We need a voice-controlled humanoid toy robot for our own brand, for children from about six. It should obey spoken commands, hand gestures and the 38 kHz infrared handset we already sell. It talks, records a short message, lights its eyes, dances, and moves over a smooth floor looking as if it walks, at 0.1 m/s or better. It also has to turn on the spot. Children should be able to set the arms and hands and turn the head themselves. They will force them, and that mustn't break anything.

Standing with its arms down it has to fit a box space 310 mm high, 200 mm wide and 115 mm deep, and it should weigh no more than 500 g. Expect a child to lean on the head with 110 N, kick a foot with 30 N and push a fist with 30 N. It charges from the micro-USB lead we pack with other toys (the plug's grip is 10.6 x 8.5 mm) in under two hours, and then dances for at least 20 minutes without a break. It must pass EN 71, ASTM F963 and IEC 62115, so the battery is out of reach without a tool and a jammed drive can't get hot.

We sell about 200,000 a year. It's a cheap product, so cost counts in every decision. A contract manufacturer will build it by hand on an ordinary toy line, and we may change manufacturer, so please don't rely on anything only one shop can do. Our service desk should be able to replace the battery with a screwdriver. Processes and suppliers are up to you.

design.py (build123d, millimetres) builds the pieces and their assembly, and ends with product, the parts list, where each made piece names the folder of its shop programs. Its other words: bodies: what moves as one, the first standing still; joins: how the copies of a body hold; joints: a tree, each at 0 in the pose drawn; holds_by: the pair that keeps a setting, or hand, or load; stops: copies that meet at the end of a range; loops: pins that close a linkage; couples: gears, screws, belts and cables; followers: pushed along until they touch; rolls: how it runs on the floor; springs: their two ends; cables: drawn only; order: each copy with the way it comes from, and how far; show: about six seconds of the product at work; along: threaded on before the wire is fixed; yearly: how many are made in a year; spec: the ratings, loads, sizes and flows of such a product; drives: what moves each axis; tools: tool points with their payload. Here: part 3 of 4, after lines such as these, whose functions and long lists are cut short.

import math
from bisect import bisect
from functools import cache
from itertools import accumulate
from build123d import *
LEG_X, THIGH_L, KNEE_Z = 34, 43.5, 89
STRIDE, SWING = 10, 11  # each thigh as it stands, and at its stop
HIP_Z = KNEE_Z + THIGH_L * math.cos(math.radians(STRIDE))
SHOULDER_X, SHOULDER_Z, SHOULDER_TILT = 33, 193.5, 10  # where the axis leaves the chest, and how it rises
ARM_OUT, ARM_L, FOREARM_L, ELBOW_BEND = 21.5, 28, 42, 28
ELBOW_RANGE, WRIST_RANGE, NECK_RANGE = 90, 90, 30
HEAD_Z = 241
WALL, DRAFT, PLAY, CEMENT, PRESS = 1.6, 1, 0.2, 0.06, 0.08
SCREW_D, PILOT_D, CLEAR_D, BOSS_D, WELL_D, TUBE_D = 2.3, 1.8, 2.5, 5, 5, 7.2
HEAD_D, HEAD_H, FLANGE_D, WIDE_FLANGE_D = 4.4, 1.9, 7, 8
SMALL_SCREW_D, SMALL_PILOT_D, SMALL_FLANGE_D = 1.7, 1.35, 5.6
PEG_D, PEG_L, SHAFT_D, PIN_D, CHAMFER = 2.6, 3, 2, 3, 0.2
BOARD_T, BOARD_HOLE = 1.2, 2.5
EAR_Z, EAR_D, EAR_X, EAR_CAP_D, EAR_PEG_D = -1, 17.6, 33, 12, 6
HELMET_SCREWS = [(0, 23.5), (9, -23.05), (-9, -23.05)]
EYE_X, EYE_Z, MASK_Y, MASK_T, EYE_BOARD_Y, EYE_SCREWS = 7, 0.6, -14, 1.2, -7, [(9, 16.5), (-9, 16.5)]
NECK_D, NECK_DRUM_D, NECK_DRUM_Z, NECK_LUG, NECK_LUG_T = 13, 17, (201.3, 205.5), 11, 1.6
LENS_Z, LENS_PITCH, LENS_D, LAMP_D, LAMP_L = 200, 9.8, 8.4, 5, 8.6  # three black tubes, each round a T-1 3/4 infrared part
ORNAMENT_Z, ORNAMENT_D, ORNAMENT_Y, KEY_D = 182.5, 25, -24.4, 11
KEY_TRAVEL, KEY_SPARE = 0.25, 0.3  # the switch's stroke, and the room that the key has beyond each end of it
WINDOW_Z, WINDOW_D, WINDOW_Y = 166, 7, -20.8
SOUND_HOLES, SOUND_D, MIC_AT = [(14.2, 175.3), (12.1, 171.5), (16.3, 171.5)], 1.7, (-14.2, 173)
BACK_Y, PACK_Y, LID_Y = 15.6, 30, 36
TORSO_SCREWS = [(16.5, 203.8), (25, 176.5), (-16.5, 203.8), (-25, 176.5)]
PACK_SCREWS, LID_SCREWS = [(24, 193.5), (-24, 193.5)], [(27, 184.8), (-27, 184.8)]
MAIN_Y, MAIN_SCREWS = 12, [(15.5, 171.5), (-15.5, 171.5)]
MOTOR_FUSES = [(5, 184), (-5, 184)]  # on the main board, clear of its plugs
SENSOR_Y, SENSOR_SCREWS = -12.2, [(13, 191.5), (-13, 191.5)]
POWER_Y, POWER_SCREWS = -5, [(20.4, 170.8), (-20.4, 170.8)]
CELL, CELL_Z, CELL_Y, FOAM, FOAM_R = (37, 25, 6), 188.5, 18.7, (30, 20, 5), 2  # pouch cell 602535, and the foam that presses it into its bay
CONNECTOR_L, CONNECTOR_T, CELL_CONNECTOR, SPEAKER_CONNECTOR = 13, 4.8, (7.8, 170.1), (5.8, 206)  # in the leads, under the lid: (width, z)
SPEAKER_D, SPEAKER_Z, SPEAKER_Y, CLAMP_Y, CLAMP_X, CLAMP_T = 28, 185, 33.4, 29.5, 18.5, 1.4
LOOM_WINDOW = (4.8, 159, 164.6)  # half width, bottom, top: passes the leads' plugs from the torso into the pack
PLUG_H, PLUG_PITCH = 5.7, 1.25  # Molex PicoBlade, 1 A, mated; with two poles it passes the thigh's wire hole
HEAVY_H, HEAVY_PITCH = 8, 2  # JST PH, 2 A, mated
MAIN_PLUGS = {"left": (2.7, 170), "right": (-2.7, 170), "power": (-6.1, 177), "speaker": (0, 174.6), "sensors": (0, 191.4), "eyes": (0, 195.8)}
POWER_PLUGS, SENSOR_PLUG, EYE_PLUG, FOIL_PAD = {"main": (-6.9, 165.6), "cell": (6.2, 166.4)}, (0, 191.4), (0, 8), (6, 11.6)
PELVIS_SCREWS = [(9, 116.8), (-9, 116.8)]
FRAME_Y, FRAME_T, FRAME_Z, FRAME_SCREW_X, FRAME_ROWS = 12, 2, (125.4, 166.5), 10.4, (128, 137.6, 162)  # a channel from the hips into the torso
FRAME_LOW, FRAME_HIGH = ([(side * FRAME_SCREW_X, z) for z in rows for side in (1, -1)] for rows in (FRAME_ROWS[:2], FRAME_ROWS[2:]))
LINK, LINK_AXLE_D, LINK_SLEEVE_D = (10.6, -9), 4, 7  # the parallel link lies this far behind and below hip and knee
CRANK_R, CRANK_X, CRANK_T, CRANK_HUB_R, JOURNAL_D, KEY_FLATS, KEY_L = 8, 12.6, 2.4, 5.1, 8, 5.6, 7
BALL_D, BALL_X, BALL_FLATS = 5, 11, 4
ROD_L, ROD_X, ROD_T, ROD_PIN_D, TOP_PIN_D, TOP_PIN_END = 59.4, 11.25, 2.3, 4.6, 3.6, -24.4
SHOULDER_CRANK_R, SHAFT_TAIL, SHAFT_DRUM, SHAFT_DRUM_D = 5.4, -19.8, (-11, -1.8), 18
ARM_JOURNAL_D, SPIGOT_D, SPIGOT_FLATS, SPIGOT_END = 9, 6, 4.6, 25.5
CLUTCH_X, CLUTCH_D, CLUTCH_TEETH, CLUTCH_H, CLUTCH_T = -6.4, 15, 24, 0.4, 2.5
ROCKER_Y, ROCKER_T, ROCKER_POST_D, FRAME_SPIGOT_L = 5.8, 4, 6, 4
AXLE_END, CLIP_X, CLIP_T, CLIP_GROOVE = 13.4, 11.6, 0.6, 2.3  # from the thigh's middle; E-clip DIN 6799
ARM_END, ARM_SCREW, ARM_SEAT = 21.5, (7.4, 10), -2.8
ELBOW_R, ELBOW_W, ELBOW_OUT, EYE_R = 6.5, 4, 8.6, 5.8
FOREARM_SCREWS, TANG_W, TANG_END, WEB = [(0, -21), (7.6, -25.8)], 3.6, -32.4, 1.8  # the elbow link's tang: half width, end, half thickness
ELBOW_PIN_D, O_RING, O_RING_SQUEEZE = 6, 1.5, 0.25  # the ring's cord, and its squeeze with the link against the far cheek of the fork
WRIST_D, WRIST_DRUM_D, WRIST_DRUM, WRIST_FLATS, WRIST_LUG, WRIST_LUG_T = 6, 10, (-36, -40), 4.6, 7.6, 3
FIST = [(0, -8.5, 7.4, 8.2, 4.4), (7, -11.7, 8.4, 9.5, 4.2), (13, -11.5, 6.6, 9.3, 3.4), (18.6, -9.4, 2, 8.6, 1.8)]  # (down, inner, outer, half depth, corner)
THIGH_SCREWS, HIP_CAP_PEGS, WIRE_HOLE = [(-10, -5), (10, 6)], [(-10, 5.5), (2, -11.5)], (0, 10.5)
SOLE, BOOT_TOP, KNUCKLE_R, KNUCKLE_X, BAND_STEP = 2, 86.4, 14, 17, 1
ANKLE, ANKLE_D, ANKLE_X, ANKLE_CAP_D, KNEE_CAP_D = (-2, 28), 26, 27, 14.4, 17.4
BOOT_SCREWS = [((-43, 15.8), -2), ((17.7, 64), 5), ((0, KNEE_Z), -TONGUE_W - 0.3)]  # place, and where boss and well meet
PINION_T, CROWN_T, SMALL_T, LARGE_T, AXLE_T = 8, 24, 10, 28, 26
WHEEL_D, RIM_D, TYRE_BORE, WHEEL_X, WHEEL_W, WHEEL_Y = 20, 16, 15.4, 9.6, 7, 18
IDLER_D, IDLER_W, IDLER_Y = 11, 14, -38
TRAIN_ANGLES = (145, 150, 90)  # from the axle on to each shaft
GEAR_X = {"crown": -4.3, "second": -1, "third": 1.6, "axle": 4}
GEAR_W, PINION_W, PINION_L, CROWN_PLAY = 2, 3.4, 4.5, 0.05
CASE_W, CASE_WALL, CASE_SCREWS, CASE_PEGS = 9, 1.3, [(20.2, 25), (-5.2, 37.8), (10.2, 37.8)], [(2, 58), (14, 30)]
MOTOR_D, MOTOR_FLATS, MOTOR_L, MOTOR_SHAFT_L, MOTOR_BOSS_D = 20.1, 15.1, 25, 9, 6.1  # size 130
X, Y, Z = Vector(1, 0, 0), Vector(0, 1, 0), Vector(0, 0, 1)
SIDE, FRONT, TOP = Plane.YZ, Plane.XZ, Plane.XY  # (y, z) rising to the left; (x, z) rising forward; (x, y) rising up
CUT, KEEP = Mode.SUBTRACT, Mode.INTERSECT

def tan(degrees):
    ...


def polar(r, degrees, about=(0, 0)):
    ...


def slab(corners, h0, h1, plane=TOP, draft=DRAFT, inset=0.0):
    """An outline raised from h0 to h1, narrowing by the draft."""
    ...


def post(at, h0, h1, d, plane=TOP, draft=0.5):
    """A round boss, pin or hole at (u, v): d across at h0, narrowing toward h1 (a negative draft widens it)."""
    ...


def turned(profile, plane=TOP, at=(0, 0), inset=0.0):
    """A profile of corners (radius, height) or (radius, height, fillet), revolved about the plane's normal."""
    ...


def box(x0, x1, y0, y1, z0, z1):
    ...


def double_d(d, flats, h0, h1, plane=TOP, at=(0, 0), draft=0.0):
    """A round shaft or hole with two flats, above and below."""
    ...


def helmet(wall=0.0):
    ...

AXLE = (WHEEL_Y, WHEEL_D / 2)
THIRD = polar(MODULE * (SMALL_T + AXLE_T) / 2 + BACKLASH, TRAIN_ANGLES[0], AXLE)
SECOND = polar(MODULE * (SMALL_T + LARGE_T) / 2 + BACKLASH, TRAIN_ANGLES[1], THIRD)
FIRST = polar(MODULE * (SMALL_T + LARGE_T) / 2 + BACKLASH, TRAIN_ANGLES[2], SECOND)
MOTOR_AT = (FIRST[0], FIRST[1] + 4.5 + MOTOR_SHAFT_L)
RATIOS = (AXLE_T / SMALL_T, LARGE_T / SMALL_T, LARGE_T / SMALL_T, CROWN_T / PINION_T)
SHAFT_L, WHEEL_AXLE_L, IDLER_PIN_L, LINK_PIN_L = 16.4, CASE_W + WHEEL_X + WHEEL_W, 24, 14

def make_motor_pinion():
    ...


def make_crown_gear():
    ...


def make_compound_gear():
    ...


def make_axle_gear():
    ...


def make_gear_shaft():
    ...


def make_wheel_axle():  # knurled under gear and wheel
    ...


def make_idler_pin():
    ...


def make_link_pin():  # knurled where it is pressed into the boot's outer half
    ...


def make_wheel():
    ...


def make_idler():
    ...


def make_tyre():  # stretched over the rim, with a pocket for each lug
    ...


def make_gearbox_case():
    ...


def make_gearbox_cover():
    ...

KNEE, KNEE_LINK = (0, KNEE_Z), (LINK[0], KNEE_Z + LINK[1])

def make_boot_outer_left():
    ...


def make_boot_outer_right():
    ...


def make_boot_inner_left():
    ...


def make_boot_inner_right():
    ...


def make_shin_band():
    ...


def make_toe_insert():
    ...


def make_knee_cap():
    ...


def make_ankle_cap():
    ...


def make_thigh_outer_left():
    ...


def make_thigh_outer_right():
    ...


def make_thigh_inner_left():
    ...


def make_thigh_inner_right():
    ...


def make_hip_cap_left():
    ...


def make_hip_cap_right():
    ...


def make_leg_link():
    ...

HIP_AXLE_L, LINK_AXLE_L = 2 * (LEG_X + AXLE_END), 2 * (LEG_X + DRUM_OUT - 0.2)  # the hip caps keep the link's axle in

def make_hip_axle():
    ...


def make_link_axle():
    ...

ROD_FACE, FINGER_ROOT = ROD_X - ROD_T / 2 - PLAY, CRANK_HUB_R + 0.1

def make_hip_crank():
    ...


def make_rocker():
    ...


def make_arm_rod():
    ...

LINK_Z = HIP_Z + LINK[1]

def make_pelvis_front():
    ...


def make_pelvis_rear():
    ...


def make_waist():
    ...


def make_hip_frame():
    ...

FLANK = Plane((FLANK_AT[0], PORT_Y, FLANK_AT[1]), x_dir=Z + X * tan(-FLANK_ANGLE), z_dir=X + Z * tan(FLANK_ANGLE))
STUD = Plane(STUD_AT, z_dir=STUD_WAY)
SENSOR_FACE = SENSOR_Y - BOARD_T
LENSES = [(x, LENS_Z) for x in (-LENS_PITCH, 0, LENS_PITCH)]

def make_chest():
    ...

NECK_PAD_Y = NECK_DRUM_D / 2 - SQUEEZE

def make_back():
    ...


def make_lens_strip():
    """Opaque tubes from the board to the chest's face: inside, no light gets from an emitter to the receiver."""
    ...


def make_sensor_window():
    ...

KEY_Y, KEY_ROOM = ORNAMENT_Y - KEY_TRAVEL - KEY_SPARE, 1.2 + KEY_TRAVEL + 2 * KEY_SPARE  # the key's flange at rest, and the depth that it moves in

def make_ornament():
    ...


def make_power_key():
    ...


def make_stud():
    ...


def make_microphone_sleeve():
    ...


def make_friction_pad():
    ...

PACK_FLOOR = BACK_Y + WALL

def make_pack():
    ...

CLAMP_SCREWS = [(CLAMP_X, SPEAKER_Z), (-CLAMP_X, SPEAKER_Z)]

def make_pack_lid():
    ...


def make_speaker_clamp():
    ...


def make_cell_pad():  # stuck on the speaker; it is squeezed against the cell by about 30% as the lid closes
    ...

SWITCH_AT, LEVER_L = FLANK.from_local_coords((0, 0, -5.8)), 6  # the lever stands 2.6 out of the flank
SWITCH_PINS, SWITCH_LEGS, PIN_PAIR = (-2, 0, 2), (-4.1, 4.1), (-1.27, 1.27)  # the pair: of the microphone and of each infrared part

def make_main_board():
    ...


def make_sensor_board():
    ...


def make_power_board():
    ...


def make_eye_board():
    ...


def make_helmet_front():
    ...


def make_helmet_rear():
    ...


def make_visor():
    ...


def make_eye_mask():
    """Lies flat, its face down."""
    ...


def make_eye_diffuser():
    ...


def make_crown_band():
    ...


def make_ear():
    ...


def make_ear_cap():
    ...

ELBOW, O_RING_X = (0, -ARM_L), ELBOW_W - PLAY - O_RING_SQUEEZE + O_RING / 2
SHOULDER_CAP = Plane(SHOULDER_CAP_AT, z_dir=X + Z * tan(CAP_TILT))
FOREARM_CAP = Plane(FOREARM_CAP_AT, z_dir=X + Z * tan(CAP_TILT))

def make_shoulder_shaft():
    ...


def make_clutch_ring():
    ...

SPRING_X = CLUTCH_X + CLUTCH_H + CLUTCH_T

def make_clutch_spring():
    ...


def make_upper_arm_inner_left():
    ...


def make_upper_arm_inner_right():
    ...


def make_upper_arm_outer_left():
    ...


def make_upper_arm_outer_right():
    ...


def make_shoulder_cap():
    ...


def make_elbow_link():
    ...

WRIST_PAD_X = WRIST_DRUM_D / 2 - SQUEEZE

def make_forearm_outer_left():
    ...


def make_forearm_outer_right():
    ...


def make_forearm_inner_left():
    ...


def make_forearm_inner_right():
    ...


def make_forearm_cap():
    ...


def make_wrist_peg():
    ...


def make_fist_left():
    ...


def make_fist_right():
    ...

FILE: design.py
# ---------------------------------------------------------------- bought parts
def screw(length, flange=0, d=SCREW_D):
    size = d / SCREW_D
    head, high = HEAD_D / 2 * size, HEAD_H * size
    with BuildPart() as piece:
        washer = [(flange / 2, 0), (flange / 2, 0.6 * size), (head, 0.6 * size)] if flange else [(head, 0)]
        add(turned([(0, -length), (0.25, -length), (d / 2, 1.8 * size - length), (d / 2, 0), *washer, (head, 1.1 * size), (1.45 * size, high), (0, high)]))
        with Locations((0, 0, high)):
            Box(2.2 * size, 0.5 * size, 2 * size, mode=CUT)
            Box(0.5 * size, 2.2 * size, 2 * size, mode=CUT)
    return piece.part


def ring(bore, outer, thick):
    with BuildPart() as piece:
        with BuildSketch():
            Circle(outer / 2)
            Circle(bore / 2, mode=CUT)
        extrude(amount=thick)
    return piece.part


def make_e_clip():
    with BuildPart() as clip:
        add(ring(CLIP_GROOVE, 6, CLIP_T))
        add(slab([(0, -0.97), (3.2, -1.5), (3.2, 1.5), (0, 0.97)], -1, 1, TOP, 0), mode=CUT)
    return clip.part


def make_o_ring():
    with BuildPart() as piece:
        Torus((ELBOW_PIN_D + O_RING) / 2, O_RING / 2)
    return piece.part


def make_motor():
    with BuildPart() as motor:
        add([double_d(MOTOR_D, MOTOR_FLATS, 0, 5 - MOTOR_L), double_d(MOTOR_D - 1, MOTOR_FLATS - 1, 5 - MOTOR_L, -MOTOR_L), post((0, 0), 1.6, -MOTOR_L - 1.5, MOTOR_BOSS_D, TOP, 0)])
        add([box(x - 0.2, x + 0.2, -1, 1, -MOTOR_L, -MOTOR_L - 3) for x in (-6.6, 6.6)])
        add(post((0, 0), 2, -2.6, SHAFT_D + 0.04, TOP, 0), mode=CUT)
    return motor.part


def make_motor_shaft():
    with BuildPart() as shaft:
        add(turned([(0, -2.5), (SHAFT_D / 2, -2.5), (SHAFT_D / 2, MOTOR_SHAFT_L - 0.2), (SHAFT_D / 2 - 0.2, MOTOR_SHAFT_L), (0, MOTOR_SHAFT_L)]))
    return shaft.part


def make_motor_capacitor():
    """Soldered across the motor's terminals."""
    with BuildPart() as capacitor:
        add([turned([(0, -1), (2, -1, 0.9), (2, 1, 0.9), (0, 1)], TOP), post((0, 0), -6.4, 6.4, 0.5, SIDE, 0)])
    return capacitor.part


def make_motor_fuse():
    with BuildPart() as fuse:
        add(box(-2.25, 2.25, -1.6, 1.6, 0, 0.8))
    return fuse.part


def make_cell():
    long, wide, thick = CELL
    with BuildPart() as cell:
        with BuildSketch(SIDE):
            with Locations((0, thick / 2)):
                RectangleRounded(wide, thick, 1.8)
        extrude(amount=long / 2, both=True)
    return cell.part


def in_line_connector(wide):
    with BuildPart() as connector:
        add([box(-CONNECTOR_L / 2, 1.5, -wide / 2, wide / 2, 0, CONNECTOR_T), box(1.5, CONNECTOR_L / 2, 0.4 - wide / 2, wide / 2 - 0.4, 0.5, CONNECTOR_T - 0.5)])
    return connector.part


def make_cell_connector():
    return in_line_connector(CELL_CONNECTOR[0])


def make_speaker_connector():
    return in_line_connector(SPEAKER_CONNECTOR[0])


def make_infrared_part():
    r = LAMP_D / 2
    with BuildPart() as lamp:
        add([turned([(0, 0), (r + 0.4, 0), (r + 0.4, 1), (r, 1), (r, LAMP_L, r - 0.05), (0, LAMP_L)])] + [post((x, 0), 0, -2, 0.5, TOP, 0) for x in PIN_PAIR])
    return lamp.part


def make_speaker():
    r = SPEAKER_D / 2
    with BuildPart() as speaker:
        add(turned([(0, -5), (6.75, -5, 0.5), (6.75, -3.1), (11.2, -3.1), (11.7, -1.1), (r, -1.1), (r, 0), (r - 2, 0), (r - 2, -0.5), (4.9, -1.8), (2, -0.7, 5), (0, -0.7)]))
        add(box(-2.5, 2.5, -10.6, -7, -3.1, -3.7))  # terminals
    return speaker.part


def make_microphone():
    with BuildPart() as microphone:
        add([turned([(0, 0), (3, 0), (3, 5, 0.3), (0, 5)])] + [post((x, 0), 0, -2, 0.4, TOP, 0) for x in PIN_PAIR])
    return microphone.part


def make_touch_foil():
    with BuildPart() as foil:
        add(helmet(WALL + 0.04) & box(-8, 8, -10, -2.4, 26.6, 35))
        add(helmet(WALL + 0.19), mode=CUT)
    return foil.part


def make_key_switch():
    with BuildPart() as switch:
        add([box(-3, 3, -3, 3, 0, 3.5)] + [box(x - 0.8, x + 0.8, y - 0.35, y + 0.35, 0, 0.3) for x in (-3.7, 3.7) for y in (-2.25, 2.25)])
        add(post((0, 0), 2.5 - KEY_TRAVEL, 4, 3.6, TOP, 0), mode=CUT)
    return switch.part


def make_key_plunger():
    with BuildPart() as plunger:
        add(post((0, 0), 2.5, 5, 3.5, TOP, 0))
    return plunger.part


def make_slide_switch():
    with BuildPart() as switch:
        add([box(-4.3, 4.3, -2.25, 2.25, 0, 4.4)] + [box(x - 0.3, x + 0.3, -0.2, 0.2, 0, -2.6) for x in SWITCH_PINS] + [box(x - 0.15, x + 0.15, -0.55, 0.55, 0, -2.6) for x in SWITCH_LEGS])
        add(box(-2, 2, -3, -1.25, 1.35, 3.05), mode=CUT)
    return switch.part


def make_slide_lever():
    with BuildPart() as lever:
        add(box(-2, 0, -2.25 - LEVER_L, -1.3, 1.45, 2.95))
    return lever.part


# ---------------------------------------------------------------- where each link stands: 1 is left, -1 is right
SIDES = (1, -1)
NAME, NO = {1: "left", -1: "right"}, {1: 1, -1: 2}


def crank_pin(side):
    y, z = polar(CRANK_R, 180 - side * STRIDE)
    return y, HIP_Z + z


def shoulder_pin(angle):
    """Where the shoulder's crank pin passes through the rod."""
    y, z = polar(SHOULDER_CRANK_R, angle)
    return y, SHOULDER_Z - (SHOULDER_X - ROD_X) * tan(SHOULDER_TILT) + z / math.cos(math.radians(SHOULDER_TILT))


def shaft_angle(side):
    angle = 0
    for _ in range(20):
        angle -= math.degrees((math.dist(shoulder_pin(angle), crank_pin(side)) - ROD_L) / SHOULDER_CRANK_R)
    return angle


def rod_place(side):
    (y0, z0), (y1, z1) = crank_pin(side), shoulder_pin(shaft_angle(side))
    return Pos(side * ROD_X, y0, z0) * Rot(-math.degrees(math.atan2(y1 - y0, z1 - z0)), 0, 0)


def facing(point, way, x_dir=None):
    """A place whose z points that way."""
    return Location(Plane(point, x_dir=x_dir, z_dir=way))


def sideways(x, at, way):
    return facing((x, *at), X * way, Y)


def lengthwise(y, at, way):
    return facing((at[0], y, at[1]), Y * way, X * -way)


def on(plane, side):
    """A left-hand seat, on that side."""
    flip = lambda v: Vector(side * v.X, v.Y, v.Z)
    return facing(flip(plane.origin), flip(plane.z_dir), flip(plane.x_dir))


def meshed(phase, teeth, other, angle):
    """Where a tooth of the next gear stands, which lies at that angle from a gear with a tooth at phase."""
    return angle + 180 + 180 / other - (phase - angle) * teeth / other


HEAD = Pos(0, 0, HEAD_Z)
THIGH = {s: Pos(s * LEG_X, 0, HIP_Z) * Rot(-s * STRIDE, 0, 0) for s in SIDES}
LEG_LINK = {s: Pos(0, *LINK) * THIGH[s] for s in SIDES}
BOOT = {s: Pos(s * LEG_X, -s * THIGH_L * math.sin(math.radians(STRIDE)), 0) for s in SIDES}
SHAFT = {s: Pos(s * SHOULDER_X, 0, SHOULDER_Z) * Rot(0, -s * SHOULDER_TILT, 0) * Rot(shaft_angle(s), 0, 0) for s in SIDES}
ARM = {s: SHAFT[s] * Pos(s * ARM_OUT, 0, 0) * Rot(-s * 360 / CLUTCH_TEETH, 0, 0) for s in SIDES}  # set by one click, to hang straight
LOWER = {s: ARM[s] * Pos(0, *ELBOW) * Rot(-ELBOW_BEND, 0, 0) for s in SIDES}
HAND = {s: LOWER[s] * Pos(0, 0, -FOREARM_L) for s in SIDES}
MOTOR = {s: BOOT[s] * facing((0, *MOTOR_AT), -Z, Y) for s in SIDES}
ROCKER = lengthwise(ROCKER_Y, (0, HIP_Z), 1) * Rot(0, 0, math.degrees(math.atan2(CRANK_R * math.sin(math.radians(STRIDE)), BALL_X)))
SWITCH = facing((-SWITCH_AT.X, POWER_Y - BOARD_T, SWITCH_AT.Z), -Y, (FLANK.x_dir.X, 0, -FLANK.x_dir.Z))
CROWN_PHASE = 90 + 180 / CROWN_T
SECOND_PHASE = meshed(CROWN_PHASE, SMALL_T, LARGE_T, TRAIN_ANGLES[2] + 180)
THIRD_PHASE = meshed(SECOND_PHASE, SMALL_T, LARGE_T, TRAIN_ANGLES[1] + 180)
AXLE_PHASE = meshed(THIRD_PHASE, SMALL_T, AXLE_T, TRAIN_ANGLES[0] + 180)

if __name__ == "__main__":
    screw6, screw7, screw8, screw10, screw13 = screw(6), screw(7), screw(8), screw(10), screw(13)
    flanged, wide_flanged, small_flanged = screw(5, FLANGE_D), screw(5, WIDE_FLANGE_D), screw(5, SMALL_FLANGE_D, SMALL_SCREW_D)
    motor, motor_shaft, capacitor, pinion, crown = make_motor(), make_motor_shaft(), make_motor_capacitor(), make_motor_pinion(), make_crown_gear()
    compound_gear, axle_gear, gear_shaft, wheel_axle = make_compound_gear(), make_axle_gear(), make_gear_shaft(), make_wheel_axle()
    case, cover, wheel, tyre, idler, idler_pin = make_gearbox_case(), make_gearbox_cover(), make_wheel(), make_tyre(), make_idler(), make_idler_pin()
    band, toe_insert, knee_cap, ankle_cap, link_pin, leg_link = make_shin_band(), make_toe_insert(), make_knee_cap(), make_ankle_cap(), make_link_pin(), make_leg_link()
    hip_crank, arm_rod, e_clip, shoulder_shaft = make_hip_crank(), make_arm_rod(), make_e_clip(), make_shoulder_shaft()
    clutch_ring, clutch_spring, washer, shoulder_cap = make_clutch_ring(), make_clutch_spring(), ring(3.2, 9, 0.8), make_shoulder_cap()
    elbow_link, o_ring, forearm_cap, wrist_peg, friction_pad = make_elbow_link(), make_o_ring(), make_forearm_cap(), make_wrist_peg(), make_friction_pad()
    stud, ear, ear_cap, infrared_part, motor_fuse = make_stud(), make_ear(), make_ear_cap(), make_infrared_part(), make_motor_fuse()
    assembly = Compound(children=[
        Location() * make_chest(),  # Chest-1
        Location() * make_back(),  # Back-1
        Location() * make_pack(),  # Pack-1
        Location() * make_pack_lid(),  # Pack lid-1
        Location() * make_waist(),  # Waist-1
        Location() * make_hip_frame(),  # Hip frame-1
        Location() * make_pelvis_front(),  # Pelvis front-1
        Location() * make_pelvis_rear(),  # Pelvis rear-1
        Location() * make_lens_strip(),  # Lens strip-1
        lengthwise(WINDOW_Y, (0, WINDOW_Z), -1) * make_sensor_window(),  # Sensor window-1
        lengthwise(ORNAMENT_Y, (0, ORNAMENT_Z), -1) * make_ornament(),  # Ornament-1
        lengthwise(KEY_Y, (0, ORNAMENT_Z), -1) * make_power_key(),  # Power key-1
        *[on(STUD, s) * stud for s in SIDES],  # Stud
        lengthwise(MAIN_Y, (0, 0), -1) * make_main_board(),  # Main board-1
        *[lengthwise(MAIN_Y - BOARD_T, at, -1) * motor_fuse for at in MOTOR_FUSES],  # Motor fuse
        lengthwise(SENSOR_Y, (0, 0), -1) * make_sensor_board(),  # Sensor board-1
        lengthwise(POWER_Y, (0, 0), -1) * make_power_board(),  # Power board-1
        lengthwise(SENSOR_FACE, (0, ORNAMENT_Z), -1) * make_key_switch(),  # Key switch-1
        lengthwise(SENSOR_FACE, (0, ORNAMENT_Z), -1) * make_key_plunger(),  # Key plunger-1
        *[lengthwise(SENSOR_FACE, at, -1) * infrared_part for at in LENSES[::2]],  # Infrared emitter
        lengthwise(SENSOR_FACE, LENSES[1], -1) * infrared_part,  # Infrared receiver-1
        lengthwise(SENSOR_FACE, MIC_AT, -1) * make_microphone(),  # Microphone-1
        lengthwise(SENSOR_FACE, MIC_AT, -1) * make_microphone_sleeve(),  # Microphone sleeve-1
        SWITCH * make_slide_switch(),  # Slide switch-1
        SWITCH * make_slide_lever(),  # Slide lever-1
        lengthwise(CELL_Y, (0, CELL_Z), 1) * make_cell(),  # Cell-1
        lengthwise(PACK_FLOOR, (0, CELL_CONNECTOR[1]), 1) * make_cell_connector(),  # Cell connector-1
        lengthwise(PACK_FLOOR, (0, SPEAKER_CONNECTOR[1]), 1) * make_speaker_connector(),  # Speaker connector-1
        lengthwise(CELL_Y + CELL[2], (0, CELL_Z), 1) * make_cell_pad(),  # Cell pad-1
        lengthwise(SPEAKER_Y, (0, SPEAKER_Z), 1) * make_speaker(),  # Speaker-1
        lengthwise(CLAMP_Y, (0, SPEAKER_Z), 1) * make_speaker_clamp(),  # Speaker clamp-1
        *[lengthwise(CLAMP_Y - CLAMP_T, at, -1) * screw6 for at in CLAMP_SCREWS],  # Clamp screw
        *[lengthwise(PACK_Y + WALL, at, 1) * screw8 for at in LID_SCREWS],  # Lid screw
        *[lengthwise(PACK_FLOOR, at, 1) * screw7 for at in PACK_SCREWS],  # Pack screw
        *[lengthwise(WALL, at, 1) * screw8 for at in TORSO_SCREWS],  # Torso screw
        *[lengthwise(WALL, at, 1) * screw8 for at in PELVIS_SCREWS],  # Pelvis screw
        *[lengthwise(FRAME_Y, at, -1) * screw10 for at in FRAME_HIGH],  # Upper frame screw
        *[lengthwise(FRAME_Y, at, -1) * screw7 for at in FRAME_LOW],  # Lower frame screw
        *[lengthwise(MAIN_Y - BOARD_T, at, -1) * screw10 for at in MAIN_SCREWS],  # Main board screw
        *[lengthwise(SENSOR_Y, at, 1) * screw6 for at in SENSOR_SCREWS],  # Sensor board screw
        *[lengthwise(POWER_Y, at, 1) * screw6 for at in POWER_SCREWS],  # Power board screw
        lengthwise(NECK_PAD_Y, (0, sum(NECK_DRUM_Z) / 2), 1) * friction_pad,  # Friction pad-3
        HEAD * make_helmet_front(),  # Helmet front-1
        HEAD * make_helmet_rear(),  # Helmet rear-1
        HEAD * make_visor(),  # Visor-1
        HEAD * make_crown_band(),  # Crown band-1
        *[HEAD * Pos(0, 0, EAR_Z) * Rot(0, 0, 90 - 90 * s) * ear for s in SIDES],  # Ear
        *[HEAD * sideways(s * (EAR_X - 0.5), (0, EAR_Z), s) * ear_cap for s in SIDES],  # Ear cap
        HEAD * lengthwise(MASK_Y, (0, 0), 1) * make_eye_mask(),  # Eye mask-1
        HEAD * lengthwise(MASK_Y, (0, 0), 1) * make_eye_diffuser(),  # Eye diffuser-1
        HEAD * lengthwise(EYE_BOARD_Y + BOARD_T, (0, 0), -1) * make_eye_board(),  # Eye board-1
        HEAD * make_touch_foil(),  # Touch foil-1
        *[HEAD * lengthwise(EYE_BOARD_Y + BOARD_T, at, 1) * screw13 for at in EYE_SCREWS],  # Eye screw
        *[HEAD * lengthwise(WALL, at, 1) * screw8 for at in HELMET_SCREWS],  # Helmet screw
        sideways(-HIP_AXLE_L / 2, (0, HIP_Z), 1) * make_hip_axle(),  # Hip axle-1
        sideways(-LINK_AXLE_L / 2, (LINK[0], LINK_Z), 1) * make_link_axle(),  # Link axle-1

        *[sideways(s * (LEG_X + CLIP_X + 0.025), (0, HIP_Z), s) * Rot(0, 0, 180) * e_clip for s in SIDES],  # E-clip
        ROCKER * make_rocker(),  # Rocker-1
        lengthwise(ROCKER_Y - 0.1, (0, HIP_Z), -1) * wide_flanged,  # Rocker screw-1
        *[THIGH[s] * Pos(-s * LEG_X, 0, 0) * Rot(0, 90 - 90 * s, 0) * hip_crank for s in SIDES],  # Hip crank
        *[rod_place(s) * arm_rod for s in SIDES],  # Arm rod
        *[sideways(s * ROD_FACE, crank_pin(s), -s) * flanged for s in SIDES],  # Rod screw
        *[SHAFT[s] * sideways(s * TOP_PIN_END, (SHOULDER_CRANK_R, 0), -s) * small_flanged for s in SIDES],  # Rod top screw
        THIGH[1] * make_thigh_outer_left(),  # Thigh outer left-1
        THIGH[1] * make_thigh_inner_left(),  # Thigh inner left-1
        THIGH[1] * make_hip_cap_left(),  # Hip cap left-1
        THIGH[-1] * make_thigh_outer_right(),  # Thigh outer right-1
        THIGH[-1] * make_thigh_inner_right(),  # Thigh inner right-1
        THIGH[-1] * make_hip_cap_right(),  # Hip cap right-1
        *[THIGH[s] * sideways(-s * WALL, at, -s) * screw8 for s in SIDES for at in THIGH_SCREWS],  # Thigh screw
        *[LEG_LINK[s] * leg_link for s in SIDES],  # Leg link
        *[BOOT[s] * sideways(-s * LINK_PIN_L / 2, KNEE_LINK, s) * link_pin for s in SIDES],  # Link pin
        BOOT[1] * make_boot_outer_left(),  # Boot outer left-1
        BOOT[1] * make_boot_inner_left(),  # Boot inner left-1
        BOOT[-1] * make_boot_outer_right(),  # Boot outer right-1
        BOOT[-1] * make_boot_inner_right(),  # Boot inner right-1
        *[BOOT[s] * sideways(s * (x - WALL), at, -s) * screw8 for s in SIDES for at, x in BOOT_SCREWS],  # Boot screw
        *[BOOT[s] * band for s in SIDES],  # Shin band
        *[BOOT[s] * toe_insert for s in SIDES],  # Toe insert
        *[BOOT[s] * sideways(s * KNUCKLE_X, KNEE, s) * knee_cap for s in SIDES],  # Knee cap
        *[BOOT[s] * sideways(s * ANKLE_X, ANKLE, s) * ankle_cap for s in SIDES],  # Ankle cap
        *[BOOT[s] * case for s in SIDES],  # Gearbox case
        *[BOOT[s] * cover for s in SIDES],  # Gearbox cover
        *[BOOT[s] * sideways(-WALL, at, -1) * screw8 for s in SIDES for at in CASE_SCREWS],  # Gearbox screw
        *[MOTOR[s] * motor for s in SIDES],  # Motor
        *[MOTOR[s] * motor_shaft for s in SIDES],  # Motor shaft
        *[MOTOR[s] * Pos(0, 0, -MOTOR_L - 2.7) * capacitor for s in SIDES],  # Motor capacitor
        *[MOTOR[s] * Pos(0, 0, MOTOR_SHAFT_L - PINION_L) * pinion for s in SIDES],  # Motor pinion
        *[BOOT[s] * sideways(-SHAFT_L / 2, at, 1) * gear_shaft for s in SIDES for at in (FIRST, SECOND, THIRD)],  # Gear shaft
        *[BOOT[s] * sideways(GEAR_X["crown"], FIRST, 1) * Rot(0, 0, CROWN_PHASE) * crown for s in SIDES],  # Crown gear
        *[BOOT[s] * sideways(GEAR_X["second"], SECOND, 1) * Rot(0, 0, SECOND_PHASE) * compound_gear for s in SIDES],  # Compound gear
        *[BOOT[s] * sideways(GEAR_X["third"], THIRD, 1) * Rot(0, 0, THIRD_PHASE) * compound_gear for s in SIDES],  # Compound gear
        *[BOOT[s] * sideways(GEAR_X["axle"], AXLE, 1) * Rot(0, 0, AXLE_PHASE) * axle_gear for s in SIDES],  # Axle gear
        *[BOOT[s] * sideways(-s * CASE_W, AXLE, s) * wheel_axle for s in SIDES],  # Wheel axle
        *[BOOT[s] * sideways(s * WHEEL_X, AXLE, s) * wheel for s in SIDES],  # Wheel
        *[BOOT[s] * sideways(s * WHEEL_X, AXLE, s) * tyre for s in SIDES],  # Tyre
        *[BOOT[s] * sideways(-IDLER_W / 2, (IDLER_Y, IDLER_D / 2), 1) * idler for s in SIDES],  # Idler
        *[BOOT[s] * sideways(-IDLER_PIN_L / 2, (IDLER_Y, IDLER_D / 2), 1) * idler_pin for s in SIDES],  # Idler pin
        *[SHAFT[s] * sideways(0, (0, 0), s) * shoulder_shaft for s in SIDES],  # Shoulder shaft
        *[SHAFT[s] * sideways(s * (ARM_OUT + CLUTCH_X + CLUTCH_H), (0, 0), s) * clutch_ring for s in SIDES],  # Clutch ring
        *[SHAFT[s] * sideways(s * (ARM_OUT + SPRING_X), (0, 0), s) * clutch_spring for s in SIDES],  # Clutch spring
        *[SHAFT[s] * sideways(s * SPIGOT_END, (0, 0), s) * washer for s in SIDES],  # Clutch washer
        *[SHAFT[s] * sideways(s * (SPIGOT_END + 0.8), (0, 0), s) * screw8 for s in SIDES],  # Clutch screw
        ARM[1] * make_upper_arm_inner_left(),  # Upper arm inner left-1
        ARM[1] * make_upper_arm_outer_left(),  # Upper arm outer left-1
        ARM[-1] * make_upper_arm_inner_right(),  # Upper arm inner right-1
        ARM[-1] * make_upper_arm_outer_right(),  # Upper arm outer right-1
        *[ARM[s] * sideways(s * (x - WALL), at, -s) * screw8 for s in SIDES for at, x in ((ARM_SCREW, ARM_SEAT), (ELBOW, -ELBOW_W - PLAY))],  # Arm screw
        *[ARM[s] * on(SHOULDER_CAP, s) * shoulder_cap for s in SIDES],  # Shoulder cap
        *[ARM[s] * sideways(s * O_RING_X, ELBOW, s) * o_ring for s in SIDES],  # Elbow O-ring
        *[LOWER[s] * elbow_link for s in SIDES],  # Elbow link
        LOWER[1] * make_forearm_inner_left(),  # Forearm inner left-1
        LOWER[1] * make_forearm_outer_left(),  # Forearm outer left-1
        LOWER[-1] * make_forearm_inner_right(),  # Forearm inner right-1
        LOWER[-1] * make_forearm_outer_right(),  # Forearm outer right-1
        *[LOWER[s] * sideways(s * (WEB + WALL), FOREARM_SCREWS[0], s) * screw10 for s in SIDES],  # Link screw
        *[LOWER[s] * sideways(-s * WALL, FOREARM_SCREWS[1], -s) * screw8 for s in SIDES],  # Forearm screw
        *[LOWER[s] * on(FOREARM_CAP, s) * forearm_cap for s in SIDES],  # Forearm cap
        LOWER[1] * sideways(WRIST_PAD_X, (0, sum(WRIST_DRUM) / 2), 1) * friction_pad,  # Friction pad-1
        LOWER[-1] * sideways(-WRIST_PAD_X, (0, sum(WRIST_DRUM) / 2), -1) * friction_pad,  # Friction pad-2
        *[HAND[s] * Rot(0, 0, 90 - 90 * s) * wrist_peg for s in SIDES],  # Wrist peg
        HAND[1] * make_fist_left(),  # Fist left-1
        HAND[-1] * make_fist_right(),  # Fist right-1
    ])


# ---------------------------------------------------------------- the product
def spot(place, *point):
    return [round(v, 4) for v in (place * Pos(*point)).position]


def way_of(place, *way):
    return [round(v, 6) for v in (place * Pos(*way)).position - place.position]


def copies(name, count, side=1):
    """The copies of a piece on that side, of which each side has count."""
    return [f"{name}-{(NO[side] - 1) * count + k + 1}" for k in range(count)]


def own(side, *names):
    """This side's copy of each piece; a name that ends in * has a left and a right piece."""
    return [f"{name[:-1]} {NAME[side]}-1" if name[-1] == "*" else f"{name}-{NO[side]}" for name in names]


def put(names, way=None, travel=30):
    return {"put": [names] if isinstance(names, str) else names, **({"from": list(way), "travel": travel} if way else {})}


def step_aside(name, x):
    """Comes from behind, past the arm, and then goes in sideways by x."""
    return {"put": [name], "path": [[x, 0, 0], [0, 60, 0]]}


def group(name, *steps):
    return {"group": name, "steps": list(steps)}


def hinge(name, on_body, moves, at, axis, **more):
    return {"name": name, "type": "hinge", "on": on_body, "moves": moves, "at": at, "axis": list(axis), **more}


def made(material, finish, *names, **more):
    return {name: {"folder": name.lower().replace(" ", "_"), "material": material, "finish": finish, **more} for name in names}


def handed(*names):
    return [f"{name} {side}" for name in names for side in NAME.values()]


def bought(what, material, finish, grams, *names, **more):
    return {name: {"bought": what, "material": material, "finish": finish, "grams": grams, **more} for name in names}


def tapping(length, *names):
    return {name: {"bought": f"TAPPING {SCREW_D}x{length}"} for name in names}


def washer_head(d, flange, grams, name):
    return bought(f"washer-head tapping screw {d} x 5, washer {flange}", "steel", "zinc steel", grams, name, threads=[{"male": True, "d": d, "pitch": -1, "from": [0, 0, 0], "to": [0, 0, -5]}])


def loom(d, colours, *stations):
    """Wires side by side; a station is (body, point, step from wire to wire), and at a plug also the way that they run."""
    wires = []
    for k, colour in enumerate(colours):
        points = [Vector(*point) + Vector(*step) * (k - (len(colours) - 1) / 2) for _, point, step, *_ in stations]
        ways = [((here - before).normalized() if here != before else Vector()) + ((after - here).normalized() if here != after else Vector()) for before, here, after in zip(points[:1] + points, points, points[1:] + points[-1:])]
        through = [[name, [round(v, 2) for v in point], [round(v, 3) for v in (given[0] if given else way).normalized()]] for (name, _, _, *given), point, way in zip(stations, points, ways)]
        wires.append({"d": d, "finish": f"{colour} plastic", "through": through})
    return wires


WHITE, TURQUOISE, BLACK, GREY = "#f1f2f3 plastic", "#3fc3cf plastic", "#141416 plastic", "#9b9da1 plastic"
PITCH, UPRIGHT_PITCH, MID_CONNECTOR = (PLUG_PITCH, 0, 0), (0, 0, HEAVY_PITCH), PACK_FLOOR + CONNECTOR_T / 2
WINDOW_MID = sum(LOOM_WINDOW[1:]) / 2


def main_plug(name):
    (x, z), (high, step) = MAIN_PLUGS[name], (HEAVY_H, (0, 0, -HEAVY_PITCH)) if name == "power" else (PLUG_H, PITCH)
    return "torso", (x, MAIN_Y - BOARD_T - high, z), step, Y


def power_plug(name):
    x, z = POWER_PLUGS[name]
    return "torso", (x, POWER_Y + HEAVY_H, z), (0, 0, -HEAVY_PITCH), Y


def in_torso(step, *points):
    return [("torso", point, step) for point in points]


def motor_wires(s):
    boot, thigh = f"{NAME[s]} boot", f"{NAME[s]} thigh"
    tabs, apart = MOTOR_AT[1] + MOTOR_L + 3, (6.2, 0, 0)
    return loom(0.9, ("red", "black"),
                (boot, spot(BOOT[s], 0, MOTOR_AT[0], tabs), (0, 13.2, 0)), (boot, spot(BOOT[s], 0, 4, tabs + 3.5), (4, 5.6, 0)), (boot, spot(BOOT[s], 0, 6, 80), apart), (thigh, spot(THIGH[s], 0, 8, -THIGH_L), apart),
                (thigh, spot(THIGH[s], 0, 7, -30), apart), (thigh, spot(THIGH[s], 0, 3, -16), (2, 0, 0)), (thigh, spot(THIGH[s], 0, 5, -3), (1, 0, 0)), (thigh, spot(THIGH[s], -s * 1.6, 3, 6), (0.7, s * -0.7, 0)),
                (thigh, spot(THIGH[s], -s * 9, *WIRE_HOLE), (0, -s, 0)), ("torso", (s * 18.5, 0, HIP_Z + WIRE_HOLE[1]), (0, -s, 0)), ("torso", (s * 11, 1, HIP_Z + 11.4), (0.3, -s, 0)),
                ("torso", (s * 5, 2.6, 149), (0.9, -s * 0.5, 0)), *in_torso((1.1, 0, 0), (s * 2.6, 2.6, 158), (s * 2.6, 2.3, 166.8)), main_plug(NAME[s]))


def cell_leads():
    """From the cell to its connector in the pack, and from there to the power board, with a loop in the pack that lets the chest stand off."""
    colours, end, z = ("red", "black", "yellow"), CONNECTOR_L / 2, CELL_CONNECTOR[1]
    return loom(1, colours, ("torso", (-CELL[0] / 2, CELL_Y + CELL[2] / 2, CELL_Z - 7), (0, 1.2, 0), -X), ("torso", (-24, 23.4, 176), (0, 1.2, 0)), ("torso", (-20, 26, 169.6), (0, 0.9, 0.8)), ("torso", (-14, 25.6, 168.6), (0, 0.3, 1.3)),
                ("torso", (-end, MID_CONNECTOR, z), UPRIGHT_PITCH, X)) + loom(
        1, colours, power_plug("cell"), *in_torso((0, 0, -1.15), (4.6, 8.6, 163.6), (2, BACK_Y, WINDOW_MID), (3.6, 23, 161.4), (11, 26.6, 161.6)), ("torso", (22, 28, 162.6), (0.3, 0.7, -0.9)), ("torso", (29.6, 28.4, 169), (0.8, 0.9, 0)),
        ("torso", (26.4, 28, 173.4), (0.2, 0.8, 0.8)), ("torso", (20, 27, 171), (-0.3, 0.3, 1.1)), ("torso", (13.4, 25.8, 169.6), (-0.2, 0, 1.2)), ("torso", (end, MID_CONNECTOR, z), UPRIGHT_PITCH, -X))


def speaker_leads():
    """From the speaker to its connector, long enough to lay the lid aside, and from there to the main board."""
    colours, end, z = ("yellow", "blue"), CONNECTOR_L / 2, SPEAKER_CONNECTOR[1]
    return loom(0.8, colours, ("torso", (0, SPEAKER_Y - 3.7, SPEAKER_Z - 8.8), (2.6, 0, 0), -Y), ("torso", (3.6, 26.4, 175.6), (0.6, 0.4, 0.8)), ("torso", (14, 26.4, 176), (0, 0.6, 0.8)),
                *in_torso((0, 1, 0), (22.4, 26, 180.6), (22.6, 26, 194)), ("torso", (21, 24.6, 205), (0.3, 0.8, 0.5)), ("torso", (13, 20.4, 207.4), (0, 0.3, 1.2)), ("torso", (end, MID_CONNECTOR, z), UPRIGHT_PITCH, -X)) + loom(
        0.8, colours, ("torso", (-end, MID_CONNECTOR, z), UPRIGHT_PITCH, -X), ("torso", (-21, 21, 208), (0, 0.6, 0.9)), *in_torso((0, 1, 0), (-29, 24, 200), (-31.2, 26, 185), (-30.6, 27, 171), (-23, 27.6, 163), (-11, 26.6, 161.4)),
        *in_torso((1, 0, 0), (-3.4, 23, 161.4), (-2.4, BACK_Y, WINDOW_MID), (-0.6, 7, 163), (0, 2.6, 166.6), (0, 2.5, 171.8)), main_plug("speaker"))


def chest_leads():
    """Each lies in a long loop between the rods, so that it is plugged in with the chest 50 off."""
    front, rear, low, lane = -3.8, 0.7, 155, -6.4
    sensors = loom(0.7, ("red", "black", "orange", "brown", "yellow", "green", "blue", "white"), ("torso", (SENSOR_PLUG[0], SENSOR_Y + PLUG_H, SENSOR_PLUG[1]), PITCH, Y), ("torso", (0, front, 188.4), (1.1, 0, 0), -Z),
                   *in_torso((0.8, 0, 0), (0, front, 178), (0, front, low + 3), (0, front, low), (0, (front + rear) / 2, low - 2.4), (0, rear, low), (0, rear, low + 3), (0, rear, 178)), ("torso", (0, 1.2, 187.4), (1.1, 0, 0)), main_plug("sensors"))
    power = loom(1, ("red", "black"), power_plug("main"), ("torso", (lane, 7.4, 168.6), (1, -0.8, 0)),
                 *in_torso((1.1, 0, 0), (lane, 4, 172), (lane, -1, 172.8), (lane, -4, 178), (lane, -4, 193.6), (lane, -1, 197), (lane, 1.8, 193), (lane, -0.8, 182)), main_plug("power"))
    return sensors + power


def leg_steps(s):
    n, out, inward = NAME[s], X * s, X * -s
    one = lambda name: own(s, name)
    return [
        group(f"{n} motor", put(own(s, "Motor", "Motor shaft")), put(one("Motor pinion"), -Z, 8), put(one("Motor capacitor"), Z, 8)),
        group(f"{n} axle", put(one("Wheel axle")), put(one("Axle gear"), X, 25)),
        group(f"{n} wheel", put(one("Wheel")), put(one("Tyre"), out, 10)),
        group(f"{n} gearbox", put(one("Gearbox case")), put(copies("Gear shaft", 3, s), -X), put(f"@{n} axle", -X, 35), put(f"Compound gear-{NO[s] + 2}", -X), put(one("Compound gear"), -X),
              put(f"@{n} motor", -X), put(one("Crown gear"), -X), put(one("Gearbox cover"), -X), put(copies("Gearbox screw", 3, s), -X), put(f"@{n} wheel", out, 15)),
        group(f"{n} leg", put(one("Boot outer*")), put(own(s, "Idler pin", "Link pin"), inward), put(one("Idler"), inward), put(f"@{n} gearbox", inward, 40), put(one("Toe insert"), inward),
              put(one("Thigh outer*"), inward), put(one("Leg link"), inward), put(one("Thigh inner*"), inward), put(copies("Thigh screw", 2, s), inward),
              put(one("Boot inner*"), inward, 40), put(copies("Boot screw", 3, s), inward, 45), put(own(s, "Knee cap", "Ankle cap"), out, 10)),
        group(f"{n} crank", put(one("Hip crank")), put(one("Arm rod"), inward, 20), put(one("Rod screw"), inward, 20)),
    ]


def arm_steps(s):
    n, out, inward = NAME[s], way_of(ARM[s], s, 0, 0), way_of(ARM[s], -s, 0, 0)
    one = lambda name: own(s, name)
    return [
        group(f"{n} hand", put(one("Fist*")), put(one("Wrist peg"), way_of(HAND[s], 0, 0, 1), 12)),
        group(f"{n} forearm", put(one("Forearm outer*")), put(one("Friction pad"), inward, 15), put(f"@{n} hand", inward), put(one("Elbow link"), inward, 15), put(one("Forearm inner*"), inward, 20),
              put(one("Link screw"), out), put(one("Forearm screw"), inward, 20), put(one("Forearm cap"), way_of(LOWER[s] * on(FOREARM_CAP, s), 0, 0, 1), 10)),
        group(f"{n} outer arm", put(one("Upper arm outer*")), put(one("Elbow O-ring"), inward, 15), put(f"@{n} forearm", inward), put(one("Shoulder cap"), way_of(ARM[s] * on(SHOULDER_CAP, s), 0, 0, 1), 10)),
        group(f"{n} arm", put(one("Shoulder shaft")), put(one("Upper arm inner*"), out), *(put(one(name), out, 20) for name in ("Clutch ring", "Clutch spring", "Clutch washer", "Clutch screw")),
              put(f"@{n} outer arm", out), put(copies("Arm screw", 2, s), inward, 22)),
        group(f"{n} side", put(f"@{n} arm"), put(f"@{n} crank", inward, 15), put(one("Rod top screw"), inward, 15)),
    ]


def side_bodies(s):
    n = NAME[s]
    return {
        f"{n} thigh": own(s, "Thigh outer*", "Thigh inner*", "Hip cap*", "Hip crank", "Rod screw") + copies("Thigh screw", 2, s),
        f"{n} link": own(s, "Leg link"),
        f"{n} boot": own(s, "Boot outer*", "Boot inner*", "Shin band", "Toe insert", "Knee cap", "Ankle cap", "Link pin", "Idler pin", "Gearbox case", "Gearbox cover", "Motor", "Motor capacitor")
        + copies("Boot screw", 3, s) + copies("Gearbox screw", 3, s) + copies("Gear shaft", 3, s),
        f"{n} wheel": own(s, "Wheel", "Tyre", "Wheel axle", "Axle gear"), f"{n} idler": own(s, "Idler"),
        f"{n} third gear": [f"Compound gear-{NO[s] + 2}"], f"{n} second gear": own(s, "Compound gear"), f"{n} crown gear": own(s, "Crown gear"), f"{n} rotor": own(s, "Motor shaft", "Motor pinion"),
        f"{n} rod": own(s, "Arm rod"), f"{n} shaft": own(s, "Shoulder shaft", "Clutch washer", "Clutch screw", "Clutch spring", "Rod top screw"), f"{n} clutch": own(s, "Clutch ring"),
        f"{n} upper arm": own(s, "Upper arm inner*", "Upper arm outer*", "Shoulder cap", "Elbow O-ring") + copies("Arm screw", 2, s),
        f"{n} forearm": own(s, "Forearm inner*", "Forearm outer*", "Elbow link", "Forearm cap", "Link screw", "Forearm screw", "Friction pad"),
        f"{n} hand": own(s, "Fist*", "Wrist peg"),
    }


def side_joints(s):
    n, arm_axis = NAME[s], way_of(ARM[s], 1, 0, 0)
    swing = [s * STRIDE - SWING, s * STRIDE + SWING]
    in_boot = lambda name, at, x=0: hinge(f"{n} {name}", f"{n} boot", f"{n} {name}", spot(BOOT[s], x, *at), X)
    # Knee, link, rod, arm swing and rocker have no range here: they don't turn all round, but only as far as the hips move them through the loops
    return [
        hinge(f"{n} hip", "torso", f"{n} thigh", spot(THIGH[s], 0, 0, 0), X, range=swing, holds_by="load"),  # the boots move it, and stand by the drag of their gears
        hinge(f"{n} knee", f"{n} thigh", f"{n} boot", spot(BOOT[s], 0, *KNEE), X),
        hinge(f"{n} link", "torso", f"{n} link", spot(LEG_LINK[s], 0, 0, 0), X),
        in_boot("wheel", AXLE), in_boot("idler", (IDLER_Y, IDLER_D / 2)), in_boot("third gear", THIRD, 4), in_boot("second gear", SECOND, 1), in_boot("crown gear", FIRST, -2),
        hinge(f"{n} rotor", f"{n} boot", f"{n} rotor", spot(MOTOR[s], 0, 0, 0), Z),
        hinge(f"{n} rod", f"{n} thigh", f"{n} rod", spot(rod_place(s), 0, 0, 0), X),
        hinge(f"{n} arm swing", "torso", f"{n} shaft", spot(SHAFT[s], 0, 0, 0), arm_axis),
        hinge(f"{n} shoulder", f"{n} shaft", f"{n} upper arm", spot(ARM[s], s * (CLUTCH_X - 1), 0, 0), arm_axis, holds_by=own(s, "Clutch ring", "Upper arm inner*")),
        {"name": f"{n} clutch", "type": "slide", "on": f"{n} shaft", "moves": f"{n} clutch", "at": spot(ARM[s], s * (CLUTCH_X + 1.5), 0, 0), "axis": way_of(ARM[s], s, 0, 0), "range": [-0.1, CLUTCH_H + 0.1]},  # the teeth lift it by their height; 0.1 is play
        hinge(f"{n} elbow", f"{n} upper arm", f"{n} forearm", spot(LOWER[s], 0, 0, 0), way_of(ARM[s], -1, 0, 0), range=[-ELBOW_BEND, ELBOW_RANGE - ELBOW_BEND], holds_by=own(s, "Elbow O-ring", "Elbow link")),
        hinge(f"{n} wrist", f"{n} forearm", f"{n} hand", spot(HAND[s], 0, 0, 3), way_of(HAND[s], 0, 0, s), range=[-WRIST_RANGE, WRIST_RANGE], holds_by=own(s, "Friction pad", "Wrist peg")),
    ]


def side_joins(s):
    cemented = [("Toe insert", "Boot outer*"), ("Knee cap", "Boot outer*"), ("Ankle cap", "Boot outer*"), ("Hip cap*", "Thigh outer*"), ("Shoulder cap", "Upper arm outer*"),
                ("Forearm cap", "Forearm outer*"), ("Friction pad", "Forearm outer*"), ("Wrist peg", "Fist*"), ("Ear cap", "Ear")]
    pressed = [("Motor pinion", "Motor shaft"), ("Axle gear", "Wheel axle"), ("Wheel", "Wheel axle"), ("Link pin", "Boot outer*"), ("Tyre", "Wheel")]  # on knurls; the tyre is stretched on over the rim's lugs
    return [[*own(s, *names), "glue"] for names in cemented] + [[*own(s, *names), "press"] for names in pressed] + [
        [*own(s, "Motor capacitor", "Motor"), "solder"], [f"Ear-{NO[s]}", "Helmet front-1", "glue"], [f"Stud-{NO[s]}", "Chest-1", "glue"], [f"E-clip-{NO[s]}", "Hip axle-1", "snap"],
        [*own(s, "Shin band", "Boot outer*"), "snap"], [*own(s, "Shin band", "Boot inner*"), "snap"]]


def side_couples(s):
    gears = [f"Axle gear-{NO[s]}", f"Compound gear-{NO[s] + 2}", *own(s, "Compound gear", "Crown gear", "Motor pinion")]
    joints = [f"{NAME[s]} {name}" for name in ("wheel", "third gear", "second gear", "crown gear", "rotor")]
    return [{"follows": joints[k + 1], "drive": joints[k], "ratio": ratio if k == 3 else -ratio, "between": [gears[k + 1], gears[k]]} for k, ratio in enumerate(RATIOS)]


def each(part):
    return [item for s in SIDES for item in part(s)]


MOTOR_RATED, MOTOR_RPM, GEAR_EFFICIENCY = 0.0007, 9000, 0.65  # N m, and under load
MOTOR_CONSTANT, IDLE_CURRENT, CURRENT_LIMIT = 0.0021, 0.15, 0.6  # N m an ampere, and amperes
MOTOR_PEAK = MOTOR_CONSTANT * (CURRENT_LIMIT - IDLE_CURRENT)
GEARING = math.prod(RATIOS)
LEAN, PUSH = 110, 30  # newtons
STEP, BALL_WAY = 2 * STRIDE, math.hypot(BALL_X, CRANK_R)

product = {
    "name": "Voice-controlled humanoid toy robot",
    "yearly": 200000,
    "pieces": {
        **made("ABS", WHITE, "Chest", "Back", "Pack lid", "Pelvis front", "Pelvis rear", "Helmet front", "Helmet rear", "Wrist peg", *handed("Boot outer", "Boot inner", "Upper arm inner", "Forearm outer", "Forearm inner")),
        **made("ABS", "#e4e5e7 plastic", *handed("Fist")),
        **made("ABS", TURQUOISE, "Pack", "Ornament", "Stud", "Crown band", "Ear", "Shin band", "Toe insert", *handed("Thigh outer", "Thigh inner", "Upper arm outer")),
        **made("ABS", BLACK, "Waist", "Hip frame", "Power key", "Eye mask", "Ear cap", "Shoulder cap", "Forearm cap", "Knee cap", "Ankle cap", "Speaker clamp", "Lens strip"),
        **made("acetal (POM)", BLACK, "Gearbox case", "Gearbox cover", "Wheel"),
        **made("acetal (POM)", WHITE, "Shoulder shaft"),
        **made("ABS", GREY, *handed("Hip cap")),
        **made("PA6-GF30", GREY, "Elbow link"),
        **made("PA6-GF30", BLACK, "Leg link", "Rocker"),
        **made("PC", "#1b1b20 plastic", "Visor", "Sensor window"),  # not black but smoked: they pass the lamps' light and infrared
        **made("PC", "#dfeaf2 plastic", "Eye diffuser"),
        **made("acetal (POM)", "#eeeadf plastic", "Motor pinion", "Compound gear", "Axle gear", "Idler", "Hip crank", "Arm rod", "Clutch ring"),
        **made("PA6", "#e6e0cc plastic", "Crown gear"),
        **made("TPE", "black rubber", "Tyre"),
        **made("rubber EPDM", "black rubber", "Friction pad"),
        **made("silicone", "grey rubber", "Microphone sleeve"),
        **made("foam", "white foam", "Cell pad"),
        **made("cold-heading steel C10C", "nickel", "Gear shaft", "Wheel axle", "Idler pin", "Link pin"),
        **made("bolt steel 23MnB4", "nickel", "Hip axle", "Link axle"),
        **made("stainless steel 304", "stainless steel", "Clutch spring"),
        **made("FR4", "green", "Main board", "Sensor board", "Power board", "Eye board"),
        **tapping(6, "Clamp screw", "Sensor board screw", "Power board screw"),
        **tapping(7, "Pack screw", "Lower frame screw"),
        **tapping(8, "Lid screw", "Torso screw", "Pelvis screw", "Helmet screw", "Thigh screw", "Boot screw", "Gearbox screw", "Clutch screw", "Arm screw", "Forearm screw"),
        **tapping(10, "Upper frame screw", "Main board screw", "Link screw"),
        **tapping(13, "Eye screw"),
        **washer_head(SCREW_D, FLANGE_D, 0.4, "Rod screw"),
        **washer_head(SCREW_D, WIDE_FLANGE_D, 0.45, "Rocker screw"),
        **washer_head(SMALL_SCREW_D, SMALL_FLANGE_D, 0.2, "Rod top screw"),
        "E-clip": {"bought": "DIN6799 2.3"},
        "Elbow O-ring": {"bought": "ORING 6x1.5"},
        **bought("large or penny washer ISO7093 M3, 9 x 0.8, zinc steel", "steel", "zinc steel", 0.35, "Clutch washer"),
        **bought("small brushed DC motor 130, 3.7 V, 13000 rpm, knurled shaft", "steel", "zinc steel", 16.6, "Motor"),
        **bought("small brushed DC motor 130, 3.7 V, 13000 rpm, knurled shaft", "steel", "steel", 0.27, "Motor shaft"),
        **bought("ceramic disc capacitor 100 nF 50 V", "ceramic", "orange", 0.1, "Motor capacitor"),
        **bought("resettable fuse, surface mount 1812, holds 0.5 A, trips at 1 A", "epoxy", "black plastic", 0.03, "Motor fuse"),
        **bought("lithium pouch cell 602535, 3.7 V, 0.5 Ah, 5 C, with protection board and thermistor", "cell in aluminium foil", "aluminium", 10.5, "Cell"),
        **bought("in-line plug and socket, 3 poles, 2 mm pitch, 2 A", "PA6", "white plastic", 0.5, "Cell connector"),
        **bought("in-line plug and socket, 2 poles, 2 mm pitch, 2 A", "PA6", "white plastic", 0.4, "Speaker connector"),
        **bought("infrared LED 5 mm, 940 nm, 50 mA", "epoxy", "#2a2a33 plastic", 0.25, "Infrared emitter"),
        **bought("phototransistor 5 mm with daylight filter, 940 nm", "epoxy", "black plastic", 0.25, "Infrared receiver"),
        **bought("round loudspeaker, 28 mm, 8 ohm, 0.5 W", "zinc steel", "zinc steel", 5.5, "Speaker"),
        **bought("electret microphone, 6 mm, with pins, 2 V", "aluminium", "aluminium", 0.35, "Microphone"),  # fed from 3.0 V through two filters and 2.2 kilohms
        **bought("self-adhesive copper foil 16 x 8", "copper", "copper", 0.1, "Touch foil", flexible=True),
        **bought("tactile switch 6 x 6 x 5, surface mount, 1.6 N", "PA6", "black plastic", 0.2, "Key switch"),
        **bought("tactile switch 6 x 6 x 5, surface mount, 1.6 N", "PA6", "black plastic", 0.03, "Key plunger"),
        **bought("right-angle slide switch SK12D07 VG6, SPDT, 12 V 0.1 A, 6 mm lever", "zinc steel", "zinc steel", 0.37, "Slide switch"),
        **bought("right-angle slide switch SK12D07 VG6, SPDT, 12 V 0.1 A, 6 mm lever", "pom", "black plastic", 0.04, "Slide lever"),
    },
    "bodies": {
        "torso": ["Back-1"],
        "head": ["Helmet front-1", "Helmet rear-1", "Visor-1", "Crown band-1", "Eye mask-1", "Eye diffuser-1", "Eye board-1", "Touch foil-1", *copies("Ear", 2), *copies("Ear cap", 2), *copies("Eye screw", 2), *copies("Helmet screw", 3)],
        "rocker": ["Rocker-1"], "key": ["Power key-1", "Key plunger-1"], "lever": ["Slide lever-1"],
        **side_bodies(1), **side_bodies(-1),
    },
    "joins": each(side_joins) + [[a, b, "glue"] for a, b in (
        ("Visor-1", "Helmet front-1"), ("Touch foil-1", "Helmet front-1"), ("Crown band-1", "Helmet rear-1"), ("Eye diffuser-1", "Eye mask-1"), ("Lens strip-1", "Chest-1"), ("Sensor window-1", "Chest-1"), ("Ornament-1", "Chest-1"),
        ("Waist-1", "Hip frame-1"), ("Friction pad-3", "Back-1"), ("Cell pad-1", "Speaker-1"))]  # solvent cement; pads and foil are self-adhesive, and the cell itself lies loose in its bay
    + [[name, "Sensor board-1", "solder"] for name in ("Key switch-1", "Microphone-1", "Infrared receiver-1", *copies("Infrared emitter", 2))]
    + [[name, "Main board-1", "solder"] for name in copies("Motor fuse", 2)]
    + [["Slide switch-1", "Power board-1", "solder"], ["Microphone sleeve-1", "Microphone-1", "press"]],  # stretched on
    "joints": each(side_joints) + [
        hinge("rocker", "torso", "rocker", spot(ROCKER, 0, 0, ROCKER_T / 2), Y),
        hinge("neck", "torso", "head", [0, 0, NECK_DRUM_Z[1] + 1], Z, range=[-NECK_RANGE, NECK_RANGE], holds_by=["Friction pad-3", "Helmet rear-1"]),
        {"name": "power key", "type": "slide", "on": "torso", "moves": "key", "at": [0, ORNAMENT_Y, ORNAMENT_Z], "axis": [0, 1, 0], "range": [-KEY_SPARE, KEY_TRAVEL], "holds_by": ["Key switch-1", "Key plunger-1"]},  # the switch's dome returns it; the plunger stays behind over the outward play
        {"name": "main switch", "type": "slide", "on": "torso", "moves": "lever", "at": spot(SWITCH, 0, -2, 2.2), "axis": way_of(SWITCH, 1, 0, 0), "range": [0, 2], "holds_by": ["Slide switch-1", "Slide lever-1"]},
    ],
    "loops": each(lambda s: [
        {"between": [f"{NAME[s]} link", f"{NAME[s]} boot"], "at": spot(BOOT[s], 0, *KNEE_LINK), "axis": list(X)},
        {"between": ["rocker", f"{NAME[s]} thigh"], "type": "slot", "at": spot(THIGH[s], s * (BALL_X - LEG_X), CRANK_R, 0), "axis": way_of(ROCKER, -s * BALL_X / BALL_WAY, 0, CRANK_R / BALL_WAY),
         "along": way_of(ROCKER, s * CRANK_R / BALL_WAY, 0, BALL_X / BALL_WAY)},  # a ball, free in the plane of its fork
        {"between": [f"{NAME[s]} shaft", f"{NAME[s]} rod"], "type": "slot", "at": spot(rod_place(s), 0, 0, ROD_L), "axis": list(Y), "along": way_of(ARM[s], 1, 0, 0)}]),  # the rod's flared eye slides and rocks on the tilted pin
    "stops": [{"joint": f"{NAME[s]} hip", "at": s * STRIDE + end * SWING, "between": [*own(s, "Thigh inner*"), "Link axle-1"]} for s in SIDES for end in (-1, 1)]
    + [{"joint": f"{NAME[s]} wrist", "at": end * WRIST_RANGE, "between": own(s, "Wrist peg", "Forearm outer*")} for s in SIDES for end in (-1, 1)]
    + [{"joint": f"{NAME[s]} elbow", "at": at - ELBOW_BEND, "between": own(s, "Elbow link", "Upper arm outer*")} for s in SIDES for at in (0, ELBOW_RANGE)]
    + [{"joint": "neck", "at": end * NECK_RANGE, "between": ["Helmet rear-1", "Back-1"]} for end in (-1, 1)],
    "couples": each(side_couples),
    "followers": [{"joint": f"{NAME[s]} clutch", "between": own(s, "Clutch ring", "Upper arm inner*"), "toward": -1} for s in SIDES],
    "springs": [{"copy": f"Clutch spring-{NO[s]}", "from": [f"{NAME[s]} clutch", spot(ARM[s], s * SPRING_X, 0, 0)], "to": [f"{NAME[s]} shaft", spot(SHAFT[s], s * SPIGOT_END, 0, 0)]} for s in SIDES],
    "drives": [{"joint": f"{NAME[s]} wheel", "by": own(s, "Motor", "Motor shaft"), "rated": round(MOTOR_RATED * GEARING * GEAR_EFFICIENCY, 3), "peak": round(MOTOR_PEAK * GEARING * GEAR_EFFICIENCY, 3), "speed": round(MOTOR_RPM * 6 / GEARING)} for s in SIDES],
    "tools": [{"on": own(s, "Fist*")[0], "at": spot(HAND[s], 0, 0, -FIST[-1][0]), "payload_kg": 0} for s in SIDES],  # closed fists
    "rolls": {"along": [0, -1, 0], "wheels": [[f"{NAME[s]} {joint}", f"{piece}-{NO[s]}"] for s in SIDES for joint, piece in (("wheel", "Tyre"), ("idler", "Idler"))]},
